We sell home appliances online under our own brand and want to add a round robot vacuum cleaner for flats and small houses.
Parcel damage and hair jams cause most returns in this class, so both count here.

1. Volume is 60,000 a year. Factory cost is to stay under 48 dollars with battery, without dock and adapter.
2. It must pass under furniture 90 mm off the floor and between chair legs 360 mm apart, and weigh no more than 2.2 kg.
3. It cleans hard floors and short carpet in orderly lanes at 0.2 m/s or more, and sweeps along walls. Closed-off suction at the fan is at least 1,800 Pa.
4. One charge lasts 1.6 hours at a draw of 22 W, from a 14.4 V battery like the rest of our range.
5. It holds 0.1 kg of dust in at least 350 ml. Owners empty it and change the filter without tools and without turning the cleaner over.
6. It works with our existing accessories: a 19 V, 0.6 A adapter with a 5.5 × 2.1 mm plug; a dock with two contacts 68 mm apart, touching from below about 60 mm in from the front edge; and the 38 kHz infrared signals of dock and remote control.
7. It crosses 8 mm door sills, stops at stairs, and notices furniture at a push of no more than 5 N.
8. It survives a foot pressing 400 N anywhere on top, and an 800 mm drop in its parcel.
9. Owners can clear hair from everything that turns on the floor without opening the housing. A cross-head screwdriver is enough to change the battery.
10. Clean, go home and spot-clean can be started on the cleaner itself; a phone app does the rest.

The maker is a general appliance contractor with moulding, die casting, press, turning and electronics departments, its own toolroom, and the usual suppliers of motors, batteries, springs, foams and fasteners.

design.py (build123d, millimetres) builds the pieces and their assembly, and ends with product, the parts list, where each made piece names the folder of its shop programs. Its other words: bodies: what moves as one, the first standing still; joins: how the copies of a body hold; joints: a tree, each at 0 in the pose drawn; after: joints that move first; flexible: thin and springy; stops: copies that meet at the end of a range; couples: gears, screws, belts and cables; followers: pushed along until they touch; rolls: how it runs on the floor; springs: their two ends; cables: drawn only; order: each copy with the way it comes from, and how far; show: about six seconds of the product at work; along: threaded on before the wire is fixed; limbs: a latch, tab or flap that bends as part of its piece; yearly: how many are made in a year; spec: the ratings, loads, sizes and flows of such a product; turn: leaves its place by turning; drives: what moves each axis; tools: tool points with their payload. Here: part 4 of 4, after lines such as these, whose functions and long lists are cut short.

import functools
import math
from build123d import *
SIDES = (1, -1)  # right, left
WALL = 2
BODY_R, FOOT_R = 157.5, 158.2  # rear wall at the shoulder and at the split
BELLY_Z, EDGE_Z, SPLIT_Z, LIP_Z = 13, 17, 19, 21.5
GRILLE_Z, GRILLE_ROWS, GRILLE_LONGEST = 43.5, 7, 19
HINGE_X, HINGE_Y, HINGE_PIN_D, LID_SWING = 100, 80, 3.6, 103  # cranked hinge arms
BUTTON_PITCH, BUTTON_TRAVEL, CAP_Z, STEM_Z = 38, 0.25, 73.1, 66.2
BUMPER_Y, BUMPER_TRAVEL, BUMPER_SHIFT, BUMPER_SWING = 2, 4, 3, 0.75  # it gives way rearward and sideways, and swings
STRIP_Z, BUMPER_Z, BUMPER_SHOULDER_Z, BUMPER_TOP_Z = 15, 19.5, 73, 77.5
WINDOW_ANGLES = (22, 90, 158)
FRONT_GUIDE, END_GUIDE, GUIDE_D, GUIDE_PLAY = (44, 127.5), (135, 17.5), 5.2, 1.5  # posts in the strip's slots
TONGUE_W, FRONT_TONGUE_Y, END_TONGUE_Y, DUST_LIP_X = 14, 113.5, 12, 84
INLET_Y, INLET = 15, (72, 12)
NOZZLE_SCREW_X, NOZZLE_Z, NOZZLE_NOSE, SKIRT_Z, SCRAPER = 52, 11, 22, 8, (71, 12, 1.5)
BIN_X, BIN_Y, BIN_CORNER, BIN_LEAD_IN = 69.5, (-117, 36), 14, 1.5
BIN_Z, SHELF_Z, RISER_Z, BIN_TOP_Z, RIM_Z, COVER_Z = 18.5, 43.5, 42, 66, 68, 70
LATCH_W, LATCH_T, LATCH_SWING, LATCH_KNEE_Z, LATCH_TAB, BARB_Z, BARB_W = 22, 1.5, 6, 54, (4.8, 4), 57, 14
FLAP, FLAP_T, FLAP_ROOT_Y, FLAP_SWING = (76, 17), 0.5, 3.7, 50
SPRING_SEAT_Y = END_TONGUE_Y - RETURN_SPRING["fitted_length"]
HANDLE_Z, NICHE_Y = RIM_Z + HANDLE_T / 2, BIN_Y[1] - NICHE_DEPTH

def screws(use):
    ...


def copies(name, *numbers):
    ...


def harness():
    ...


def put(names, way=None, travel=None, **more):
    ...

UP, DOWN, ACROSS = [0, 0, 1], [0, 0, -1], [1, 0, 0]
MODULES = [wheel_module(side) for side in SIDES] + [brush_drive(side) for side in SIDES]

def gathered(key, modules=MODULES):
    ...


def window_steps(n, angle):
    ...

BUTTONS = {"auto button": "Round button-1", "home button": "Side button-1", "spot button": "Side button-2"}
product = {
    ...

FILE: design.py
    "limbs": [
        {"name": "flap", "of": "Inlet flap-1", "box": [[-FLAP[0], -FLAP[1], -1], [FLAP[0], FLAP_ROOT_Y, 1]], "at": [0, INLET_Y + FLAP_ROOT_Y, RISER_Z + FLAP_T / 2], "axis": [-1, 0, 0], "range": [0, FLAP_SWING]},
        {"name": "latch", "of": "Bin cover-1", "box": [[-LATCH_W / 2 - 0.5, NICHE_Y, SHELF_Z], [LATCH_W / 2 + 0.5, BIN_Y[1], COVER_Z - 0.5]], "at": [0, NICHE_Y + LATCH_T, COVER_Z - 0.5], "axis": ACROSS,
         "range": [0, LATCH_SWING], "after": {"lid": LID_SWING, "bin": 60}},
    ],
    "springs": [
        *gathered("springs"),
        *[{"copy": f"Bumper spring-{n}", "from": ["frame", [side * END_GUIDE[0], SPRING_SEAT_Y, BUMPER_Z + WALL / 2]],
           "to": ["bumper", [side * END_GUIDE[0], END_TONGUE_Y, BUMPER_Z + WALL / 2]]} for n, side in enumerate(SIDES, 1)],
    ],
    "drives": [*gathered("drives"), {"joint": "fan", "by": ["Fan housing-1", "Fan impeller-1"], "rated": 0.006, "peak": 0.015, "speed": 96000, "brake": False}],
    "tools": [{"on": "Nozzle-1", "at": [0, INLET_Y, NOZZLE_Z], "payload_kg": 0.1}],  # the dust comes in here, but lies in the bin
    "rolls": {"along": [0, 1, 0], "wheels": [["right wheel", "Tyre-1"], ["left wheel", "Tyre-2"], ["caster roller", "Caster roller-1"]]},
    # Supply rails
    #   19 V, 0.6 A    adapter, by the jack or the dock plates, each through a 1.5 A fuse, to a CN3704 charger: 0.5 A, 16.8 V (leads "jack", "dock")
    #   14.4 V, 2.8 A  battery pack with thermistor, through a 4 A fuse and a power transistor that the round button wakes (lead "battery")
    #   3.3 V, 0.5 A   step-down converter, fed by either rail: controller, gyroscope, Wi-Fi, sensors
    # Loads and inputs; the 12 V motors are pulsed down to their voltage
    #   wheel motors, 0.45 A peak each: one DRV8871 each; Hall encoders: counting inputs (leads "wheel")
    #   brush motors, 0.3 A peak each: one low-side transistor each, with shunt and diode (leads "brush")
    #   fan, 1.1 A: its own driver, with PWM in and a speed pulse out (lead "fan")
    #   drop sensors and infrared boards: analogue inputs (leads "cliff", "infrared"); bumper: light barriers on the main board
    #   wheel drop switches (leads "drop"), buttons and bin sensor (lead "buttons"): at any of them the controller stops all drives. There are no brakes.
    #   A wheel counts as dropped after half a second, so that a sill doesn't stop the robot.
    "cables": harness(),
    "order": [
        put("Chassis-1"), put(copies("Charging plate", 1, 2), DOWN, 12), put(copies("Felt washer", 1, 2), DOWN, 6), put(copies("Magnet", 6, 7), UP, 6), put("Battery connector-1", UP, 30),
        {"group": "caster", "steps": [put("Caster fork-1"), put("Caster stem-1", DOWN, 32), put("Caster ring-1", UP, 6), put("Caster roller-1", DOWN, 20), put("Roller pin-1", ACROSS, 28)]},
        put("@caster", DOWN, 28),
        {"group": "nozzle", "steps": [put("Nozzle-1"), put("Scraper-1", [0, 1, 0], 8)]}, put("@nozzle", DOWN, 10), put(copies("Nozzle screw", 1, 2), DOWN, 15),
        put(copies("Drop sensor lens", 1, 2, 3), UP, 15), put(copies("Drop sensor baffle", 1, 2, 3), UP, 15), put(copies("Drop sensor board", 1, 2, 3), UP, 15), put(copies("Long screw", *range(1, 7)), UP, 15),
        put(["Fan housing-1", "Fan impeller-1"], UP, 30), put(screws("fan"), UP, 25), put(["Fan seal-1", "Inlet seal-1"], UP, 10),
        {"group": "duct", "steps": [put("Exhaust duct-1"), put("Exhaust foam-1", [0, -1, 0], 20)]}, put("@duct", UP, 40),
        *gathered("order", MODULES[2:]),
        {"group": "bumper", "steps": [put("Bumper strip-1"), put("Bumper-1", UP, 25), *[step for n, angle in enumerate(WINDOW_ANGLES, 1) for step in window_steps(n, angle)]]},
        put("@bumper", UP, 50), put(copies("Washer screw", 1, 2, 3, 4), UP, 12), put(copies("Bumper spring", 1, 2), UP, 12),
        *gathered("order", MODULES[:2]),
        {"group": "main board", "steps": [put("Main board-1"), put(copies("Light barrier", 1, 2), DOWN, 6)]}, put("@main board", UP, 40), put(screws("main board"), UP, 15),
        {"group": "jack", "steps": [put("Jack board-1"), put("Charging jack-1", DOWN, 6)]}, put("@jack", UP, 25), put(screws("jack board"), UP, 15),
        {"group": "top", "steps": [
            put("Upper housing-1"), put("Magnet-1", UP, 8),
            {"group": "caps", "steps": [put("Button surround-1"), put(list(BUTTONS.values()), DOWN, 20)]}, put("@caps", UP, 16),
            {"group": "keys", "steps": [put("Button board-1"), *[put([f"Tactile switch-{n}", f"Tactile switch stem-{n}"], UP, 6) for n in (1, 2, 3)]]},
            put("@keys", DOWN, 55), put(screws("button board"), DOWN, 15),
            {"group": "bin", "steps": [
                put("Dust bin-1"), put(copies("Magnet", 4, 5), DOWN, 6), put("Inlet flap-1", UP, 30), put("Bin top-1", UP, 15),
                {"group": "filter", "steps": [put("Filter holder-1"), put("Filter mesh-1", [0, -1, 0], 15), put("Filter sponge-1", [0, -1, 0], 15),
                                              put("Pleated filter-1", [0, -1, 0], 12), put("Filter seal-1", [0, -1, 0], 6)]},
                put("@filter", path=[[0, 30.5, 0], [0, 0, 52]]),
                {"group": "bin cover", "steps": [put("Bin cover-1"), put("Cover seal-1", DOWN, 25), put("Magnet-3", DOWN, 10)]},
                put("@bin cover", UP, 24), put("Bin handle-1", UP, 8), put("Handle pin-1", ACROSS, 16), put("Handle pin-2", [-1, 0, 0], 16)]},
            put("@bin", UP, 60),
            {"group": "lid", "steps": [put("Lid-1"), put("Magnet-2", DOWN, 6)]}, put("@lid", path=[[0, 0, 2], [0, -13, 31]]), put("Front panel-1", UP, 15), put(screws("front panel"), DOWN, 15)]},
        put("@top", UP, 65), put(copies("Housing screw", *range(1, 7)), DOWN, 55),
        put("Battery pad-1", DOWN, 45), put("Battery-1", DOWN, 45), put("Battery cover-1", DOWN, 10), put(screws("battery cover"), DOWN, 12),
        *gathered("last"),
    ],
    "show": [
        {"move": {"auto button": -BUTTON_TRAVEL}, "seconds": 0.2}, {"move": {"auto button": 0}, "light": True, "seconds": 0.2},
        {"move": {"roll": 400, "right brush": 1200, "left brush": -1200, "fan": -7200}, "seconds": 1.8, "steady": True},
        {"move": {"bumper.slide": -BUMPER_TRAVEL / 2, "bumper.turn": -BUMPER_SWING}, "seconds": 0.2},
        {"move": {"bumper.slide": 0, "bumper.turn": 0, "roll": 280, "caster": 180, "right brush": 1680, "left brush": -1680, "fan": -10080}, "seconds": 0.7},
        {"move": {"lid": LID_SWING}, "seconds": 0.6}, {"move": {"handle": 90}, "seconds": 0.3}, {"move": {"bin": 60}, "seconds": 0.5},
        {"move": {"handle": 0, "latch": LATCH_SWING}, "seconds": 0.3}, {"move": {"cover": 110}, "seconds": 0.5}, {"move": {"cover": 0}, "seconds": 0.4},
        {"move": {"latch": 0}, "seconds": 0.1}, {"move": {"bin": 0}, "seconds": 0.4}, {"move": {"lid": 0}, "seconds": 0.5},
    ],
    "spec": {"grams": 1800, "size": [319.1, 317.8, 78.4], "volts": 14.4, "watts": 22, "run_hours": 1.6,
             "flows": [{"of": "air", "in": [0, INLET_Y, BELLY_Z + 1], "out": [0, 4 - BODY_R, GRILLE_Z], "open": {"flap": FLAP_SWING}}]},
}
